**Background**

Workshops, garages and assembly lines change compressed-air tools many times a shift, often with the other hand full. They need a pneumatic quick disconnect coupler: the supply half, fixed to a hose end or wall drop, which takes the plug already fitted to their tools.

**Goals**

- One push with one hand connects the tool and opens the air, with no more than 150 N at 6 bar.
- With no plug in, it shuts the air off by itself.
- A straight pull on the hose must not open it. Release takes a deliberate hand pull of 15 to 45 N.
- The user can see and feel whether it is latched.
- It passes at least 25 l/s of free air from 6 bar to open air.
- It stays tight while the hose drags the plug sideways.

**Constraints**

- Volume: 100,000 a year.
- Plug: 3/8 in industrial interchange, ISO 6150 B. Nose 11 mm across; a 45° shoulder starts 7.8 mm behind the tip and rises to 14.2 mm; the latching groove is centred 13.7 mm behind the tip.
- Supply side: accepts a 1/4-18 NPT male thread to ASME B1.20.1, tightened to 14 N m with a common metric open-ended spanner.
- Working pressure 17.2 bar (250 psi); it must bear three times that.
- Air at 0 to 65 °C, with some water and oil mist.
- At most 65 mm long, 28 mm across and 120 g.
- The maker is an established fittings manufacturer with casting, forging, pressing, machining, heat treatment, plating, plastics and rubber moulding, and assembly lines. It buys standard hardware and specialist work from the usual suppliers.

---

**What the air and the hand ask for**

The plug's 11 mm nose has 95 mm² of area. At 17.2 bar the air pushes it out with 1.72 × 95 = 163 N. The springs behind it add about 25 N, so the latch holds some 190 N, or about 515 N at three times the pressure. The user works against the same air, so every sealed diameter adds to the push. Depths below are from the socket's front face.

**One hand, so the latch must wait open**

1. *Balls under a sliding sleeve.* Six 1/8 in balls (3.175 mm) drop into the plug's groove and a sleeve covers them. At 190 N each carries about 32 N. The sleeve's land is cylindrical where it covers them, so the balls' outward push cannot drive it back.

2. *A collar props the balls.* The simpler layout has no collar, and its sleeve rests over the balls. The entering shoulder would then have to lift them against the land that locks them, so the user must pull the sleeve with the other hand. Here a spring-loaded collar, 14.1 mm across, holds the balls up while the socket is empty. They catch a 30° ramp in the sleeve and keep it back. The plug's shoulder drives the collar back 5.6 mm and takes over the propping. When the groove arrives, the balls drop and the sleeve jumps 3.8 mm forward. That jump is the signal to eye and hand.

3. *Pockets that keep their balls.* Each 3.3 mm pocket ends in a spherical seat. Its opening into the bore narrows to about 2.8 mm, so a ball cannot fall through. Resting there, the ball lies just under the 18.8 mm barrel, and the sleeve can slide over it at assembly.

**A wide chamber behind two narrow mouths**

4. *Two screwed halves.* The collar's flange and spring need a 17 mm chamber. It lies between a 14.4 mm guide in front and a port no wider than 14 mm behind, so a one-piece housing could not be filled. A body and an adapter join by M18 × 0.75.

5. *The valve sits inside the joint.* The adapter's spigot reaches 11.3 mm into the body and is bored 15 mm for the valve. The same joint placed between the valve chamber and the port would add that length: 56.5 + 11.3 = 67.8 mm, over the limit.

6. *Two hexagons.* The largest hexagon that fits in 28 mm is 24 across flats. Used for both halves, it would add about 44 g and break the mass limit. The body is 21 across flats and the adapter 19, both common spanner sizes.

**Sealing a plug that moves**

7. *A ring round the nose.* A face seal at the plug's tip is simpler, but the plug may be pushed 0.8 mm past its latch and would crush it. A 10.5 × 1 mm O-ring round the nose ignores that travel. The nose ends only 13.7 mm behind the balls, so a seal holder carries the ring forward inside the collar spring.

8. *A close socket for side pull.* The gland is 12.5 mm across. Round an 11 mm nose it leaves 0.75 mm for the cord, which is squeezed by about 23% once stretched. The holder's socket is 11.1 mm, so a sideways pull moves the nose only 0.05 mm and leaves about 18% on the open side.

**Opening late, then wide**

9. *A hollow valve.* The plug's tip pushes a hollow stem back 3 mm. Its closed head lifts off a rubber bead, and air enters through four side outlets. The open sections are 45 mm² in the stem, 48 round the head and 40 at the outlets. In series they act like 25 mm². Air at 7 bar absolute passes about 1.4 l/s per mm², so with a discharge factor of 0.8 these three would pass 25 × 1.4 × 0.8 = 28 l/s. A 5 mm stem bore has 20 mm² and would pass only 22 l/s even alone.

10. *Rubber seals, metal carries.* One nitrile washer has a bead for the valve and a rim that seals the joint. At 17.2 bar the head is pressed forward with about 199 N. The holder's boss stops it after the bead has yielded 0.4 mm, 16% of its thickness.

**Springs in the space that is left**

With a shear modulus of 70 GPa, rate = Gd⁴/(8D³n).

| Spring | Wire, mm | Outside, mm | Active coils | Force, N |
|---|---|---|---|---|
| Sleeve | 1.25 | 21.65 | 2 | 16 latched, 21 pulled back |
| Collar | 0.9 | 16.45 | 3 | 7 empty, 10 latched |
| Valve | 0.9 | 10.8 | 4 | 11 shut, 15 open |

A separate cup encloses the sleeve spring, guides the sleeve's skirt and stops it. Made in one with the body, this would be a face groove 5.1 mm deep and only 1.9 mm wide.

The sleeve spring sets the pull that releases the tool. In 1.1 mm wire it would fit a 25 mm sleeve, but ask for 13 N at most, 2 N under the brief's lower limit. In 1.25 mm wire it asks for 16 to 21 N, and the sleeve is 25.4 mm across.

**Making 100,000 a year**

- **Body:** turned from 16MnCr5 hexagon bar, pockets drilled and ball-milled, nose case-hardened, chromed. The bores are reached from both ends.
- **Adapter:** turned from 11SMnPb30 hexagon bar and chromed. Both threads run into reliefs.
- **Sleeve:** turned from 16MnCr5 tube, case-hardened and chromed; its thinnest wall is 0.8 mm.
- **Collar:** turned from 16MnCr5 bar, given a thin hard case and nickel plated. A flat land at its cone's rim avoids a knife edge.
- **Cup, seal holder, valve:** turned from 11SMnPb30; the cup is nickel plated, the other two zinc plated.
- **Seal:** compression moulded in nitrile, parted at the front face, away from bead and rim.
- **Springs and stop ring:** formed from stainless spring wire, which suits wet air.
- **Bought:** hardened stainless balls and the nitrile O-ring.

**Closing it up, front first**

1. Slide the cup and sleeve spring over the barrel, and hold the spring back, clear of the pockets.
2. Grease the pockets and drop in the balls.
3. Slide on the sleeve, hold it back and snap the stop ring into its groove.
4. With the sleeve still held back, push in the collar from the rear; it lifts the balls.
5. Fit the greased O-ring in the holder. Add collar spring, holder, seal, valve and valve spring.
6. Screw the adapter home at 18 N m with thread locker. Its nose squeezes the seal's rim by 0.5 mm, or 20%.
7. Leak-test with and without a plug, then try the latch.

**Check against the brief**

- **One push, 150 N at 6 bar:** to be tested. Just before opening, air on the 11.8 mm bead gives 66 N and the springs 20 N, together 86 N. With friction the estimate is 112 N.
- **Shuts off when empty:** to be tested for leaks, above all at low pressure, where the spring does most of the sealing.
- **Straight pull does not open it:** met by the cylindrical land over the balls, which reaches 2.1 mm ahead of their centres and 0.9 mm behind. How hard a pull the balls bear is to be tested.
- **Release at 15 to 45 N:** to be tested. The land clears the balls after 2.1 mm, where the sleeve spring alone asks for 18.5 N; one that is 10% weak still asks for 16.7 N. At 6 bar air and springs push the plug with 82 N. If the balls press the land as hard, a friction of 0.15 adds 12 N, which makes 31 N. At 17.2 bar the same sum gives 47 N, over the limit, unless the hose is emptied first, which the buyer has yet to accept. The pull is to be tested up to 17.2 bar, and so is the collar's return: the sleeve presses the balls on it with up to 36 N, whose friction may take 5 N of its spring's 7 N.
- **Latch seen and felt:** met, 3.8 mm of sleeve movement.
- **25 l/s:** a miss is likely. The estimate of 28 l/s leaves out the adapter's throat, the valve spring and the plug. The throat's 64 mm² alone lowers it to 26 l/s; to keep 25, the plug would then need a 9.3 mm bore in its 11 mm nose. The valve's passages must grow, and the sum be redone with the plug's real bore, before the flow is tested.
- **Tight under side pull:** to be tested. A nose 0.1 mm under size leaves about 8% squeeze, and almost none with the thinnest cord, so a thicker cord or closer limits on cord and gland must be worked out first.
- **Plug and port:** drawn to the given sizes; the plug's limits and the thread gauge are to be tested.
- **14 N m:** to be tested, as the taper thread also wedges the port open. In shear, the adapter sees only about 14 MPa round the port's relief.
- **17.2 bar, three times in reserve:** the thin pressure walls see under 40 MPa at 52 bar. Ball contacts and seals are to be tested.
- **0 to 65 °C, wet and oily air:** nitrile suits it; plating life is to be tested.
- **Many changes a shift:** wear of balls, collar and O-ring is to be tested, over a number of cycles still to be agreed with the buyer.
- **Size:** met, 56.9 mm long with the sleeve forward, and 25.4 mm across.
- **Mass:** met, about 101 g.
- **100,000 a year:** processes chosen for it; rates not costed.

One danger and two trade-offs remain. On release the air throws the plug out with 57 N at 6 bar, and the tool's hose vents through it, so the user must hold the plug. At 17.2 bar the throw is 163 N, too much to trust to a hand. So the socket's instructions must call for a venting shut-off valve ahead of it, to be closed and the hose emptied through it before each release. The brief names no such valve, so the danger stays open: the buyer must be asked for one, or the latch changed to vent before it lets go. The valve starts to open when the tip is only 0.2 mm past the O-ring's centre, so a short puff is possible. The sleeve spring widens as it closes, to an estimated 22.43 mm at the top of its tolerance in a 22.6 mm room, so it needs a trial there.

design.py (build123d, millimetres) builds the pieces and their assembly, and ends with product, the parts list, where each made piece names the folder of its shop programs. Its other words: bodies: what moves as one, the first standing still; joins: how the copies of a body hold; joints: a tree, each at 0 in the pose drawn; flexible: thin and springy; stops: copies that meet at the end of a range; springs: their two ends; order: each copy with the way it comes from, and how far; show: about six seconds of the product at work; stands: false if it is held, hung or bolted down; mounted: what a wall, door or bench holds; part_of: the larger machine; in_place: wound, tied or threaded where it sits; yearly: how many are made in a year; spec: the ratings, loads, sizes and flows of such a product; aside: pushed off its place meanwhile; tools: tool points with their payload.

FILE: design.py
"""Push-to-connect air coupling socket: 3/8 in industrial interchange, 1/4 NPT female port.

It is drawn empty: the collar props the balls up, the balls keep the sleeve cocked, and the valve is shut.
Each piece lies along z, its front toward +z. A name in _AT is a depth behind the body's nose.
Outlines are lists of (diameter, z), from front to rear.
"""
from math import atan, cos, degrees, radians, sin, sqrt, tan

from build123d import *


PLAY, EDGE, SLOPE = 0.1, 0.2, tan(radians(30))
CARBIDE_ANGLE = 140


def point(d, angle=CARBIDE_ANGLE):
    """Length of a drill's point."""
    return d / 2 / tan(radians(angle / 2))


# The plug that it takes: ANSI/NFPA T3.20.14, ISO 6150 B, size 3/8 in
PLUG_NOSE_D, PLUG_NOSE_L, PLUG_SHOULDER_D = 11, 7.8, 14.2
PLUG_GROOVE_L = 13.7  # from its tip to the latched balls
OVERTRAVEL = 0.8  # room to push it past the latch

# Body
BODY_L, BODY_AF, BODY_CORNER_D = 37.5, 21, 23
NOSE_D, NOSE_CHAMFER = 18.8, 0.5
MOUTH_D, MOUTH_L, MOUTH_CHAMFER = 15.2, 3.1, 0.4
GUIDE_D = PLUG_SHOULDER_D + 2 * PLAY
HEX_AT, HEX_FRONT_CHAMFER, HEX_REAR_CHAMFER = 19.9, 1, 0.8
HEX_FACE_D = BODY_CORNER_D - 2 * HEX_FRONT_CHAMFER * SLOPE
CHAMBER_AT, CHAMBER_D = 8.8, 17  # room for the collar's flange and spring
HOLDER_SEAT_AT, RIDGE_D, RIDGE_L = 23, 16.7, 1  # a ridge whose cone centres the seal holder
JOINT_D, JOINT_PITCH, JOINT_L = 18, 0.75, 9.5  # M18 x 0.75 between body and adapter
JOINT_CORE, RELIEF_W = 17.3, 2 * JOINT_PITCH

# Balls of 1/8 in, greased; each pocket ends in a spherical seat, whose blunt lip keeps its ball out of the bore
BALLS, BALL_D, BALL_AT = 6, 3.175, 6.6
POCKET_D, POCKET_DEPTH = 3.3, 1.5  # to the seat's centre
SEAT_R = NOSE_D / 2 - POCKET_DEPTH
LIP_R = (GUIDE_D**2 / 4 + SEAT_R**2 - POCKET_D**2 / 4) / (2 * SEAT_R)  # where the seat is narrowest
BALL_LOW_R = LIP_R + sqrt(LIP_R**2 + (BALL_D**2 - GUIDE_D**2) / 4)  # on the lip, just under the barrel's face
PLUG_TIP_AT = BALL_AT + PLUG_GROOVE_L

# Collar: props the balls up until the plug's shoulder meets its 45 degree cone and drives it back.
# It is a little smaller than that shoulder, so the balls step down onto it as the plug leaves.
COLLAR_AT, COLLAR_RIM_D = 5.7, 13.4
COLLAR_L, COLLAR_FLANGE_D = 3.8, RIDGE_D - 2 * PLAY
COLLAR_D, COLLAR_BORE = PLUG_SHOULDER_D - PLAY, PLUG_NOSE_D + 2 * PLAY
COLLAR_PUSH = PLUG_TIP_AT - PLUG_NOSE_L - (COLLAR_RIM_D - PLUG_NOSE_D) / 2 - COLLAR_AT
COLLAR_TRAVEL = COLLAR_PUSH + OVERTRAVEL
BALL_R = (COLLAR_D + BALL_D) / 2
BALL_DROP = BALL_R - BALL_LOW_R

# Stop ring
RING_AT, RING_WIRE, RING_GAP, RING_CLOCK = 3.5, 1.1, 8, 68
RING_GROOVE_W, RING_GROOVE_D = RING_WIRE + PLAY, 17.8
RING_R = (RING_GROOVE_D + RING_WIRE) / 2

# Sleeve: over its whole stroke the land runs on the barrel, and the skirt on the spring cup
SLEEVE_AT, SLEEVE_L, SLEEVE_D, SLEEVE_CHAMFER = 3.4, 16, 25.4, 0.3
RIM_D, RIM_L, RIM_BORE = 24, 2, 21
GRIPS, GRIP_FIRST, GRIP_PITCH, GRIP_W, GRIP_DEPTH = 3, 3.9, 1, 0.6, 0.2
WAIST_FROM, WAIST_TO, WAIST_DEPTH = 6.8, 9, 0.5
LAND_D, LAND_END_AT = NOSE_D + 2 * PLAY, 11.3  # the land covers the latched balls
SPRING_ROOM_D, SKIRT_AT, SKIRT_BORE = 22.6, 13.2, 23.8  # the spring widens as it closes
LAND_AT = BALL_AT + BALL_D + (BALL_R - LAND_D / 2) / SLOPE  # its 30 degree ramp lies on the raised balls
SLEEVE_TRAVEL = LAND_AT - (RING_AT + RING_WIRE + (RING_R - LAND_D / 2) / SLOPE)  # until the ramp meets the ring
SLEEVE_PULL = 0.6  # until the skirt's shoulder meets the cup

# Spring cup: the sleeve spring keeps it against the hexagon; it guides the skirt, and closes the spring in
CUP_AT, CUP_D, CUP_BORE, CUP_FLOOR = SKIRT_AT + SLEEVE_PULL, SKIRT_BORE - 2 * PLAY, LAND_D, 1
CUP_L = HEX_AT - CUP_AT

# Seal holder: its nose carries the plug's O-ring forward inside the collar spring, and its bore guides the valve.
# Its flange backs the seal, and its boss lines the seal's bore and stops the valve's head
HOLDER_AT = COLLAR_AT + COLLAR_L + COLLAR_TRAVEL
HOLDER_D, HOLDER_NOSE_D, HOLDER_LIP, HOLDER_LEAD_IN, HOLDER_FLANGE = JOINT_CORE - PLAY, 14.3, 0.9, 0.5, 1.2
HOLDER_SOCKET_D = PLUG_NOSE_D + PLAY  # keeps the plug's nose centred in the O-ring when the hose pulls sideways
HOLDER_SOCKET_L, BOSS_D, BOSS_L = PLUG_TIP_AT + OVERTRAVEL + EDGE - HOLDER_AT, 11, 2.1
O_RING_BORE, O_RING_CORD, GLAND_D, GLAND_W = 10.5, 1, 12.5, 1.4  # greased; stretched on the plug, it is squeezed by 23%
SEAL_AT = HOLDER_SEAT_AT + HOLDER_FLANGE
HEAD_AT = SEAL_AT + BOSS_L
HOLDER_L = HEAD_AT - HOLDER_AT

# Seal: its bead is the valve's seat, squeezed by 16% when the head is on its stop; its rim is the joint's gasket, squeezed by 20%.
# The groove between them takes the rubber that they displace
SEAL_D, SEAL_L, SEAL_SQUEEZE = 17, 2.5, 0.5
BEAD_D, BEAD_FLAT, SEAL_GROOVE_DEPTH = 11.8, 0.3, 0.8

# Adapter; its origin is the shoulder that meets the body
ADAPTER_L, ADAPTER_AF, ADAPTER_CORNER_D = 19, 19, 21.2
ADAPTER_FRONT_CHAMFER, ADAPTER_REAR_CHAMFER = 0.8, 0.6
ADAPTER_CLOCK = 4  # where its flats come to stand when the joint is tight
NOTCH_FROM_END, NOTCH_W, NOTCH_DEPTH = 5, 0.8, 0.25
SPIGOT_L = BODY_L - SEAL_AT - SEAL_L + SEAL_SQUEEZE
PILOT_D, PILOT_L, NECK_D = JOINT_CORE - 2 * PLAY, 2.2, 16.9
VALVE_BORE, SPRING_BORE, SPRING_SEAT_AT, THROAT_D = 15, 11.2, 42.6, 9
# Port: 1/4-18 NPT, ASME B1.20.1, in full form; its diameters are those at the face
PORT_MAJOR, PORT_MINOR, PORT_PITCH, PORT_TAPER, PORT_L = 13.62, 11.36, 1.411, 1 / 16, 10.2
PORT_ROOT_FLAT, PORT_GROOVE_W = 0.06, 1.4
PORT_CORE, PORT_RELIEF_W, PORT_RELIEF_D, PORT_MOUTH_D = 10.4, 2.2, 13.2, 14
PORT_DEPTH = PORT_L + PORT_RELIEF_W
PORT_TURNS = round((PORT_L + PORT_RELIEF_W / 2) / PORT_PITCH)

# Valve: a hollow stem and a closed head, drawn on its stop, where line pressure holds it.
# The plug is in the O-ring before the head leaves the bead and the outlets leave the holder
VALVE_LIFT, VALVE_TRAVEL, STEM_D, STEM_BORE = 3, 6, 9.6, 7.6
HEAD_D, HEAD_L, PEG_D, PEG_L = 12.8, 1.5, 8.7, 1.2  # the peg centres the spring
OUTLETS, OUTLET_D, OUTLET_FROM_HEAD = 4, 4.8, 0.4  # they open to 40 mm2
VALVE_AT, HOLDER_BORE = PLUG_TIP_AT - VALVE_LIFT, STEM_D + 2 * PLAY
STEM_L = HEAD_AT - VALVE_AT
VALVE_L, OUTLET_Z = STEM_L + HEAD_L + PEG_L, OUTLET_FROM_HEAD + OUTLET_D / 2 - STEM_L

# Springs to EN 15800 grade 1, drawn as the tubes that they fill
COLLAR_SPRING_AT, VALVE_SPRING_AT = COLLAR_AT + COLLAR_L, HEAD_AT + HEAD_L
SLEEVE_SPRING = dict(wire=1.25, outer=21.65, active_coils=2, free_length=24, fitted_length=HEX_AT - CUP_FLOOR - LAND_END_AT)
COLLAR_SPRING = dict(wire=0.9, outer=16.45, active_coils=3, free_length=27.5, fitted_length=HOLDER_SEAT_AT - COLLAR_SPRING_AT)
VALVE_SPRING = dict(wire=0.9, outer=10.8, active_coils=4, free_length=22, fitted_length=SPRING_SEAT_AT - VALVE_SPRING_AT)


def vee(d, z, width, depth):
    """A vee groove in an outline."""
    return [(d, z + width / 2), (d - 2 * depth, z), (d, z - width / 2)]


BODY_OUTSIDE = [
    (NOSE_D - 2 * NOSE_CHAMFER, 0), (NOSE_D, -NOSE_CHAMFER), (NOSE_D, -HEX_AT),
    (HEX_FACE_D, -HEX_AT), (BODY_CORNER_D, -HEX_AT - HEX_FRONT_CHAMFER),
    (BODY_CORNER_D, -BODY_L + HEX_REAR_CHAMFER), (BODY_CORNER_D - 2 * HEX_REAR_CHAMFER, -BODY_L)]
BODY_MOUTH = [
    (MOUTH_D + 2 * MOUTH_CHAMFER, 0), (MOUTH_D, -MOUTH_CHAMFER), (MOUTH_D, -MOUTH_L), (GUIDE_D, -MOUTH_L - MOUTH_CHAMFER)]
BODY_BORE = [
    (GUIDE_D, -CHAMBER_AT + EDGE), (GUIDE_D + 2 * EDGE, -CHAMBER_AT), (CHAMBER_D, -CHAMBER_AT),
    (CHAMBER_D, 1.5 * RIDGE_L - HOLDER_SEAT_AT), (RIDGE_D, RIDGE_L - HOLDER_SEAT_AT), (RIDGE_D, -HOLDER_SEAT_AT),
    (JOINT_CORE, -HOLDER_SEAT_AT - (JOINT_CORE - RIDGE_D) / 2),
    (JOINT_CORE, (JOINT_D - JOINT_CORE) / 2 + PLAY - BODY_L), (JOINT_D + 2 * PLAY, -BODY_L)]

ADAPTER_SPIGOT = [
    (PILOT_D - 2 * EDGE, SPIGOT_L), (PILOT_D, SPIGOT_L - EDGE), (PILOT_D, SPIGOT_L - PILOT_L),
    (JOINT_D, SPIGOT_L - PILOT_L - (JOINT_D - PILOT_D) / 2), (JOINT_D, RELIEF_W)]
ADAPTER_HEX = [
    (ADAPTER_CORNER_D - 2 * ADAPTER_FRONT_CHAMFER, 0), (ADAPTER_CORNER_D, -ADAPTER_FRONT_CHAMFER),
    *vee(ADAPTER_CORNER_D, NOTCH_FROM_END - ADAPTER_L, NOTCH_W, NOTCH_DEPTH),
    (ADAPTER_CORNER_D, ADAPTER_REAR_CHAMFER - ADAPTER_L), (ADAPTER_CORNER_D - 2 * ADAPTER_REAR_CHAMFER, -ADAPTER_L)]
VALVE_STOP_Z = BODY_L - VALVE_SPRING_AT - VALVE_TRAVEL  # where the head meets the bore's cone
ADAPTER_BORE = [
    (VALVE_BORE + 2 * PLAY, SPIGOT_L), (VALVE_BORE, SPIGOT_L - PLAY),
    *[(d, VALVE_STOP_Z + (d - HEAD_D) / 2 / SLOPE) for d in (VALVE_BORE, SPRING_BORE)],
    (SPRING_BORE, BODY_L - SPRING_SEAT_AT), (THROAT_D, BODY_L - SPRING_SEAT_AT)]
ADAPTER_PORT = [
    (THROAT_D, PORT_DEPTH + point(PORT_CORE - THROAT_D) - ADAPTER_L), (PORT_CORE, PORT_DEPTH - ADAPTER_L),
    *[(PORT_MINOR - depth * PORT_TAPER, depth - ADAPTER_L) for depth in (PORT_DEPTH, PORT_PITCH)], (PORT_MOUTH_D, -ADAPTER_L)]

WAIST_D = SLEEVE_D - 2 * WAIST_DEPTH
SLEEVE_OUTSIDE = [
    (RIM_D - 2 * SLEEVE_CHAMFER, 0), (RIM_D, -SLEEVE_CHAMFER), (RIM_D, -RIM_L), (SLEEVE_D, -RIM_L - (SLEEVE_D - RIM_D) / 2 / SLOPE),
    *[p for i in range(GRIPS) for p in vee(SLEEVE_D, -GRIP_FIRST - i * GRIP_PITCH, GRIP_W, GRIP_DEPTH)],
    (SLEEVE_D, -WAIST_FROM), (WAIST_D, -WAIST_FROM - WAIST_DEPTH / SLOPE), (WAIST_D, -WAIST_TO + WAIST_DEPTH / SLOPE), (SLEEVE_D, -WAIST_TO),
    (SLEEVE_D, SLEEVE_CHAMFER - SLEEVE_L), (SLEEVE_D - 2 * SLEEVE_CHAMFER, -SLEEVE_L)]
SLEEVE_RAMP = [
    (RIM_BORE + 2 * SLEEVE_CHAMFER, 0), (RIM_BORE, -SLEEVE_CHAMFER), (RIM_BORE, SLEEVE_AT - LAND_AT + (RIM_BORE - LAND_D) / 2 / SLOPE),
    (LAND_D, SLEEVE_AT - LAND_AT), (LAND_D, SLEEVE_AT - LAND_END_AT)]
SLEEVE_SKIRT = [
    (SPRING_ROOM_D - 2 * EDGE, SLEEVE_AT - LAND_END_AT), (SPRING_ROOM_D, SLEEVE_AT - LAND_END_AT - EDGE),
    (SPRING_ROOM_D, SLEEVE_AT - SKIRT_AT), (SKIRT_BORE, SLEEVE_AT - SKIRT_AT), (SKIRT_BORE, PLAY - SLEEVE_L), (SKIRT_BORE + 2 * PLAY, -SLEEVE_L)]

CUP_OUTSIDE = [(CUP_D - 2 * PLAY, 0), (CUP_D, -PLAY), (CUP_D, (CUP_D - HEX_FACE_D) / 2 * SLOPE - CUP_L), (HEX_FACE_D, -CUP_L)]
CUP_INSIDE = [
    (SPRING_ROOM_D + 2 * PLAY, 0), (SPRING_ROOM_D, -PLAY), (SPRING_ROOM_D, CUP_FLOOR - CUP_L),
    (CUP_BORE, CUP_FLOOR - CUP_L), (CUP_BORE, EDGE - CUP_L), (CUP_BORE + 2 * EDGE, -CUP_L)]

COLLAR_OUTSIDE = [
    (COLLAR_D - 2 * PLAY, 0), (COLLAR_D, -PLAY), (COLLAR_D, COLLAR_AT - CHAMBER_AT),
    (COLLAR_FLANGE_D, COLLAR_AT - CHAMBER_AT), (COLLAR_FLANGE_D, -COLLAR_L)]
COLLAR_INSIDE = [(COLLAR_RIM_D, 0), (COLLAR_BORE, (COLLAR_BORE - COLLAR_RIM_D) / 2), (COLLAR_BORE, -COLLAR_L)]

FLANGE_Z = HOLDER_AT - HOLDER_SEAT_AT
HOLDER_FRONT = [
    (HOLDER_NOSE_D - 2 * EDGE, 0), (HOLDER_NOSE_D, -EDGE), (HOLDER_NOSE_D, FLANGE_Z), (RIDGE_D, FLANGE_Z),
    (HOLDER_D, FLANGE_Z - (HOLDER_D - RIDGE_D) / 2)]
HOLDER_REAR = [(HOLDER_D, BOSS_L - HOLDER_L), (BOSS_D, BOSS_L - HOLDER_L), (BOSS_D, -HOLDER_L)]
HOLDER_INSIDE = [
    (HOLDER_SOCKET_D + 2 * HOLDER_LEAD_IN, 0), (HOLDER_SOCKET_D, -HOLDER_LEAD_IN), (HOLDER_SOCKET_D, -HOLDER_SOCKET_L),
    (HOLDER_BORE, -HOLDER_SOCKET_L - (HOLDER_SOCKET_D - HOLDER_BORE) / 2), (HOLDER_BORE, EDGE - HOLDER_L), (HOLDER_BORE + 2 * EDGE, -HOLDER_L)]

SEAL_OUTSIDE = [(SEAL_D, 0), (SEAL_D, -SEAL_L)]
GROOVE_FLANK, GROOVE_Z = SEAL_GROOVE_DEPTH * SLOPE, SEAL_GROOVE_DEPTH - SEAL_L
SEAL_INSIDE = [
    (BOSS_D, 0), (BOSS_D, -BOSS_L), (BEAD_D - BEAD_FLAT, -SEAL_L), (BEAD_D + BEAD_FLAT, -SEAL_L),
    (BEAD_D + BEAD_FLAT + 2 * GROOVE_FLANK, GROOVE_Z), (VALVE_BORE - 2 * GROOVE_FLANK, GROOVE_Z), (VALVE_BORE, -SEAL_L)]

VALVE_FRONT = [(STEM_D - 2 * EDGE, 0), (STEM_D, -EDGE), (STEM_D, -STEM_L), (HEAD_D - 2 * PLAY, -STEM_L), (HEAD_D, -STEM_L - PLAY)]
VALVE_REAR = [(HEAD_D, PEG_L - VALVE_L), (PEG_D, PEG_L - VALVE_L), (PEG_D, 2 * EDGE - VALVE_L), (PEG_D - 4 * EDGE, -VALVE_L)]
STEM_HOLE_L = STEM_L - OUTLET_FROM_HEAD
VALVE_INSIDE = [(STEM_BORE, 0), (STEM_BORE, -STEM_HOLE_L), (0, -STEM_HOLE_L - point(STEM_BORE))]

FROM_REAR = (Align.CENTER, Align.CENTER, Align.MIN)
FROM_FRONT = (Align.CENTER, Align.CENTER, Align.MAX)


def half(outline):
    """Corners of the half section between an outline and the axis."""
    return [(0, outline[0][1]), *[(d / 2, z) for d, z in outline if d], (0, outline[-1][1])]


def make_bush(outside, inside):
    """An outline less its hollow, revolved."""
    with BuildPart() as bush:
        with BuildSketch(Plane.XZ):
            Polygon(*half(outside), align=None)
            Polygon(*half(inside), align=None, mode=Mode.SUBTRACT)
        revolve(axis=Axis.Z)
    return bush.part


def make_body():
    with BuildPart() as body:
        with BuildSketch():
            RegularPolygon(BODY_AF / 2, 6, major_radius=False)
        extrude(amount=-BODY_L)
        add(make_bush(BODY_OUTSIDE, BODY_MOUTH + BODY_BORE), mode=Mode.INTERSECT)
        with Locations((0, 0, -BODY_L)):
            Cylinder(JOINT_D / 2, JOINT_L, align=FROM_REAR, mode=Mode.SUBTRACT)
        with Locations((0, 0, JOINT_L - BODY_L)):
            Cylinder(JOINT_D / 2 + PLAY, RELIEF_W, align=FROM_REAR, mode=Mode.SUBTRACT)
        with Locations((0, 0, -RING_AT)):
            Torus((RING_GROOVE_D + RING_GROOVE_W) / 2, RING_GROOVE_W / 2, mode=Mode.SUBTRACT)
        with PolarLocations(SEAT_R, BALLS, 90), Locations(Location((0, 0, -BALL_AT), (0, 90, 0))):
            Cylinder(POCKET_D / 2, BALL_D, align=FROM_REAR, mode=Mode.SUBTRACT)
            Sphere(POCKET_D / 2, mode=Mode.SUBTRACT)
    return body.part


def make_port_groove():
    """The port's 60 degree groove on its taper, turn by turn from the face into the relief."""
    root_r, z, cone = PORT_MAJOR / 2, -ADAPTER_L, atan(PORT_TAPER / 2)
    crest_r = root_r - (PORT_GROOVE_W - PORT_ROOT_FLAT) / 2 / SLOPE
    flank = [(root_r, PORT_ROOT_FLAT / 2), (crest_r, PORT_GROOVE_W / 2), (crest_r - EDGE, PORT_GROOVE_W / 2)]
    with BuildPart() as groove:
        with BuildLine():
            for depth in (turn * PORT_PITCH for turn in range(PORT_TURNS)):
                Helix(PORT_PITCH / cos(cone), PORT_PITCH, root_r - depth * PORT_TAPER / 2, center=(0, 0, z + depth), cone_angle=-degrees(cone))
        with BuildSketch(Plane.XZ):
            Polygon(*[(r, z + w) for r, w in flank], *[(r, z - w) for r, w in flank[::-1]], align=None)
        sweep(is_frenet=True)
    return groove.part


def make_adapter():
    with BuildPart() as adapter:
        with BuildSketch(Plane.XY.offset(SPIGOT_L)):
            RegularPolygon(ADAPTER_AF / 2, 6, major_radius=False)
        extrude(amount=-SPIGOT_L - ADAPTER_L)
        outside = [*ADAPTER_SPIGOT, (NECK_D, RELIEF_W), (NECK_D, 0), *ADAPTER_HEX]
        add(make_bush(outside, ADAPTER_BORE + ADAPTER_PORT), mode=Mode.INTERSECT)
        with Locations((0, 0, PORT_L - ADAPTER_L)):
            Cylinder(PORT_RELIEF_D / 2, PORT_RELIEF_W, align=FROM_REAR, mode=Mode.SUBTRACT)
        add(make_port_groove(), mode=Mode.SUBTRACT)
    return adapter.part


def make_sleeve():
    return make_bush(SLEEVE_OUTSIDE, SLEEVE_RAMP + SLEEVE_SKIRT)


def make_cup():
    return make_bush(CUP_OUTSIDE, CUP_INSIDE)


def make_collar():
    return make_bush(COLLAR_OUTSIDE, COLLAR_INSIDE)

def make_holder():
    with BuildPart() as holder:
        add(make_bush(HOLDER_FRONT + HOLDER_REAR, HOLDER_INSIDE))
        with Locations((0, 0, -HOLDER_LIP)):
            Cylinder(GLAND_D / 2, GLAND_W, align=FROM_FRONT, mode=Mode.SUBTRACT)
    return holder.part


def make_o_ring():
    with BuildPart() as o_ring:
        Torus((O_RING_BORE + O_RING_CORD) / 2, O_RING_CORD / 2)
    return o_ring.part


def make_seal():
    with BuildPart() as seal:
        with BuildSketch(Plane.XZ):
            Polygon(*[(d / 2, z) for d, z in SEAL_INSIDE + SEAL_OUTSIDE[::-1]], align=None)
        revolve(axis=Axis.Z)
    return seal.part

def make_valve():
    with BuildPart() as valve:
        add(make_bush(VALVE_FRONT + VALVE_REAR, VALVE_INSIDE))
        with Locations((0, 0, OUTLET_Z)), PolarLocations(0, OUTLETS):
            Cylinder(OUTLET_D / 2, STEM_D, rotation=(0, 90, 0), align=FROM_REAR, mode=Mode.SUBTRACT)
    return valve.part


def make_ring():
    with BuildPart() as ring:
        with BuildSketch(Plane.XZ), Locations((RING_R, 0)):
            Circle(RING_WIRE / 2)
        revolve(axis=Axis.Z, revolution_arc=360 - RING_GAP)
    return ring.part


def make_spring(sizes):
    with BuildPart() as spring:
        with BuildSketch():
            Circle(sizes["outer"] / 2)
            Circle(sizes["outer"] / 2 - sizes["wire"], mode=Mode.SUBTRACT)
        extrude(amount=sizes["fitted_length"])
    return spring.part


def make_ball():
    with BuildPart() as ball:
        Sphere(BALL_D / 2)
    return ball.part


AXIS_Z = SLEEVE_D / 2
BALL_ANGLES = [360 * i / BALLS for i in range(BALLS)]


def at(depth, clock=0):
    """A place on the axis, which runs along x with the nose at x = 0; clock turns from the top toward -y."""
    return Pos(-depth, 0, AXIS_Z) * Rot(0, 90, 0) * Rot(0, 0, 90 + clock)


def spring_at(depth, sizes):
    return at(depth + sizes["fitted_length"]) * make_spring(sizes)


if __name__ == "__main__":
    assembly = Compound(children=[
        at(0) * make_body(),  # Body-1
        at(BODY_L, ADAPTER_CLOCK) * make_adapter(),  # Adapter-1
        at(SLEEVE_AT) * make_sleeve(),  # Sleeve-1
        at(CUP_AT) * make_cup(),  # Spring cup-1
        at(RING_AT, RING_CLOCK + RING_GAP / 2 + 90) * make_ring(),  # Stop ring-1
        *[at(BALL_AT, angle) * Pos(0, BALL_R, 0) * make_ball() for angle in BALL_ANGLES],  # Ball
        at(COLLAR_AT) * make_collar(),  # Collar-1
        at(HOLDER_AT) * make_holder(),  # Seal holder-1
        at(HOLDER_AT + HOLDER_LIP + GLAND_W / 2) * make_o_ring(),  # O-ring-1
        at(SEAL_AT) * make_seal(),  # Seal-1
        at(VALVE_AT) * make_valve(),  # Valve-1
        spring_at(LAND_END_AT, SLEEVE_SPRING),  # Sleeve spring-1
        spring_at(COLLAR_SPRING_AT, COLLAR_SPRING),  # Collar spring-1
        spring_at(VALVE_SPRING_AT, VALVE_SPRING),  # Valve spring-1
    ])


def on_axis(depth):
    return [-depth, 0, AXIS_Z]


def slide(name, depth, axis, start, end, **more):
    return {"name": name, "type": "slide", "on": "frame", "moves": name, "at": on_axis(depth), "axis": axis, "range": [start, end], **more}


def spring(copy, moves, depth, sizes):
    return {"copy": copy, "from": ["frame", on_axis(depth + sizes["fitted_length"])], "to": [moves, on_axis(depth)]}


def thread(male, d, pitch, start, end):
    return {"male": male, "d": d, "pitch": pitch, "from": [0, 0, start], "to": [0, 0, end]}


BAR = 17.2  # 250 psi
FORWARD, BACK = [1, 0, 0], [-1, 0, 0]
INWARD = {n: Vector(0, sin(radians(angle)), -cos(radians(angle))) for n, angle in enumerate(BALL_ANGLES, 1)}
PLUG_IN = {"collar": COLLAR_PUSH, "valve": VALVE_LIFT}
BALL_LOCK = BALL_R - (LAND_D - BALL_D) / 2
BALLS_IN = {f"ball {n}": BALL_LOCK for n in INWARD}

product = {
    "name": "Push-to-connect air coupling socket, 3/8 in industrial, 1/4 NPT female",
    "yearly": 100000,
    "pieces": {
        "Body": {"folder": "body", "material": "case-hardening steel 16MnCr5", "finish": "chrome",
                 "threads": [thread(False, JOINT_D, JOINT_PITCH, -BODY_L, JOINT_L - BODY_L)]},
        "Adapter": {"folder": "adapter", "material": "free-cutting steel 11SMnPb30", "finish": "chrome",
                    "threads": [thread(True, JOINT_D, JOINT_PITCH, RELIEF_W, SPIGOT_L - PILOT_L)]},
        "Sleeve": {"folder": "sleeve", "material": "case-hardening steel 16MnCr5", "finish": "chrome"},
        "Spring cup": {"folder": "spring_cup", "material": "free-cutting steel 11SMnPb30", "finish": "nickel"},
        "Stop ring": {"folder": "stop_ring", "material": "stainless spring steel 301", "finish": "stainless steel", "flexible": True},
        "Ball": {"bought": f"BALL {BALL_D}", "material": "stainless steel 420"},
        "Collar": {"folder": "collar", "material": "case-hardening steel 16MnCr5", "finish": "nickel"},
        "Seal holder": {"folder": "seal_holder", "material": "free-cutting steel 11SMnPb30", "finish": "zinc steel"},
        "O-ring": {"bought": f"ORING {O_RING_BORE}x{O_RING_CORD}", "material": "rubber NBR"},  # it seals on the plug, and clears the valve's stem
        "Seal": {"folder": "seal", "material": "rubber NBR", "finish": "black rubber"},
        "Valve": {"folder": "valve", "material": "free-cutting steel 11SMnPb30", "finish": "zinc steel"},
        "Sleeve spring": {"folder": "sleeve_spring", "material": "stainless spring steel 301", "finish": "stainless steel"},
        "Collar spring": {"folder": "collar_spring", "material": "stainless spring steel 301", "finish": "stainless steel"},
        "Valve spring": {"folder": "valve_spring", "material": "stainless spring steel 301", "finish": "stainless steel"},
    },
    "bodies": {
        "frame": ["Body-1", "Adapter-1", "Spring cup-1", "Stop ring-1", "Seal holder-1", "O-ring-1", "Seal-1"],
        "sleeve": ["Sleeve-1"], "collar": ["Collar-1"], "valve": ["Valve-1"],
        **{f"ball {n}": [f"Ball-{n}"] for n in INWARD},
    },
    "joins": [["Adapter-1", "Body-1", "glue"]],  # thread locker in the joint, which is tightened to 18 N m
    "joints": [
        slide("valve", VALVE_AT, BACK, 0, VALVE_TRAVEL),
        slide("collar", COLLAR_AT, BACK, 0, COLLAR_TRAVEL),
        *[slide(f"ball {n}", BALL_AT, way, 0, BALL_DROP, after=PLUG_IN) for n, way in INWARD.items()],
        slide("sleeve", SLEEVE_AT, FORWARD, -SLEEVE_PULL, SLEEVE_TRAVEL, after=PLUG_IN | BALLS_IN),
    ],
    "stops": [
        {"joint": "valve", "at": 0, "between": ["Valve-1", "Seal holder-1"]},
        {"joint": "valve", "at": VALVE_TRAVEL, "between": ["Valve-1", "Adapter-1"]},
        {"joint": "collar", "at": 0, "between": ["Collar-1", "Body-1"]},
        {"joint": "collar", "at": COLLAR_TRAVEL, "between": ["Collar-1", "Seal holder-1"]},
        *[{"joint": f"ball {n}", "at": BALL_DROP, "between": [f"Ball-{n}", "Body-1"]} for n in INWARD],
        {"joint": "sleeve", "at": -SLEEVE_PULL, "between": ["Sleeve-1", "Spring cup-1"]},
        {"joint": "sleeve", "at": SLEEVE_TRAVEL, "between": ["Sleeve-1", "Stop ring-1"]},
    ],
    "springs": [
        spring("Sleeve spring-1", "sleeve", LAND_END_AT, SLEEVE_SPRING),
        spring("Collar spring-1", "collar", COLLAR_SPRING_AT, COLLAR_SPRING),
        spring("Valve spring-1", "valve", VALVE_SPRING_AT, VALVE_SPRING),
    ],
    "order": [
        {"group": "holder", "steps": [{"put": ["Seal holder-1"]}, {"put": ["O-ring-1"], "from": FORWARD, "travel": 5}]},
        {"put": ["Body-1"]},
        *[{"put": [copy], "from": FORWARD, "travel": 25} for copy in ("Spring cup-1", "Sleeve spring-1")],
        *[{"put": [f"Ball-{n}"], "from": -way, "travel": 10} for n, way in INWARD.items()],
        # The hand keeps the sleeve back until the collar is in
        {"put": ["Sleeve-1"], "from": FORWARD, "travel": 25, "aside": {f"Ball-{n}": way * BALL_DROP for n, way in INWARD.items()}},
        {"put": ["Stop ring-1"], "in_place": "opened"},  # it is pushed over the nose and snaps into its groove
        *[{"put": [copy], "from": BACK, "travel": 40}
          for copy in ("Collar-1", "Collar spring-1", "@holder", "Seal-1", "Valve-1", "Valve spring-1", "Adapter-1")],
    ],
    "show": [
        {"move": PLUG_IN, "seconds": 1.2},  # a plug is pushed in
        {"move": BALLS_IN | {"sleeve": BALL_LOCK / SLOPE}, "seconds": 0.3},  # the ramp cams the balls into its groove
        {"move": {"sleeve": SLEEVE_TRAVEL}, "seconds": 0.4},  # latched, the air flows
        {"move": {"sleeve": SLEEVE_TRAVEL}, "seconds": 1},
        {"move": {"sleeve": -SLEEVE_PULL}, "seconds": 1.2},  # the hand releases it
        {"move": dict.fromkeys(BALLS_IN, 0), "seconds": 0.3},
        {"move": dict.fromkeys(PLUG_IN, 0), "seconds": 1},  # the plug leaves, the valve shuts
        {"move": {"sleeve": 0}, "seconds": 0.6},
    ],
    "stands": False,
    "mounted": ["Adapter-1"],
    "part_of": "compressed-air line",
    "spec": {
        "size": [BODY_L + ADAPTER_L, SLEEVE_D, SLEEVE_D],
        "grams": 101,
        "mates": [["Adapter-1", "1/4 NPT"], ["Body-1", "ISO 6150 B 3/8 in industrial plug"]],
        "swap": {"pull": BACK, "grip": "Sleeve-1", "release": "sleeve", "tools": False},  # on its hose, it is drawn off the plug
        "flows": [{"of": "air", "bar": BAR, "in": on_axis(BODY_L + ADAPTER_L - 2), "out": on_axis(2),
                   "open": PLUG_IN, "shut": {"valve": 0}, "bore": 6.5}],
        "loads": [{"in": "Adapter-1", "bar": BAR}, {"in": "Body-1", "bar": BAR}, {"in": "Seal holder-1", "bar": BAR},
                  {"joint": "sleeve", "newtons": 45}, {"on": "Body-1", "newtons": 165, "way": FORWARD, "at": on_axis(BALL_AT)}],
    },
}
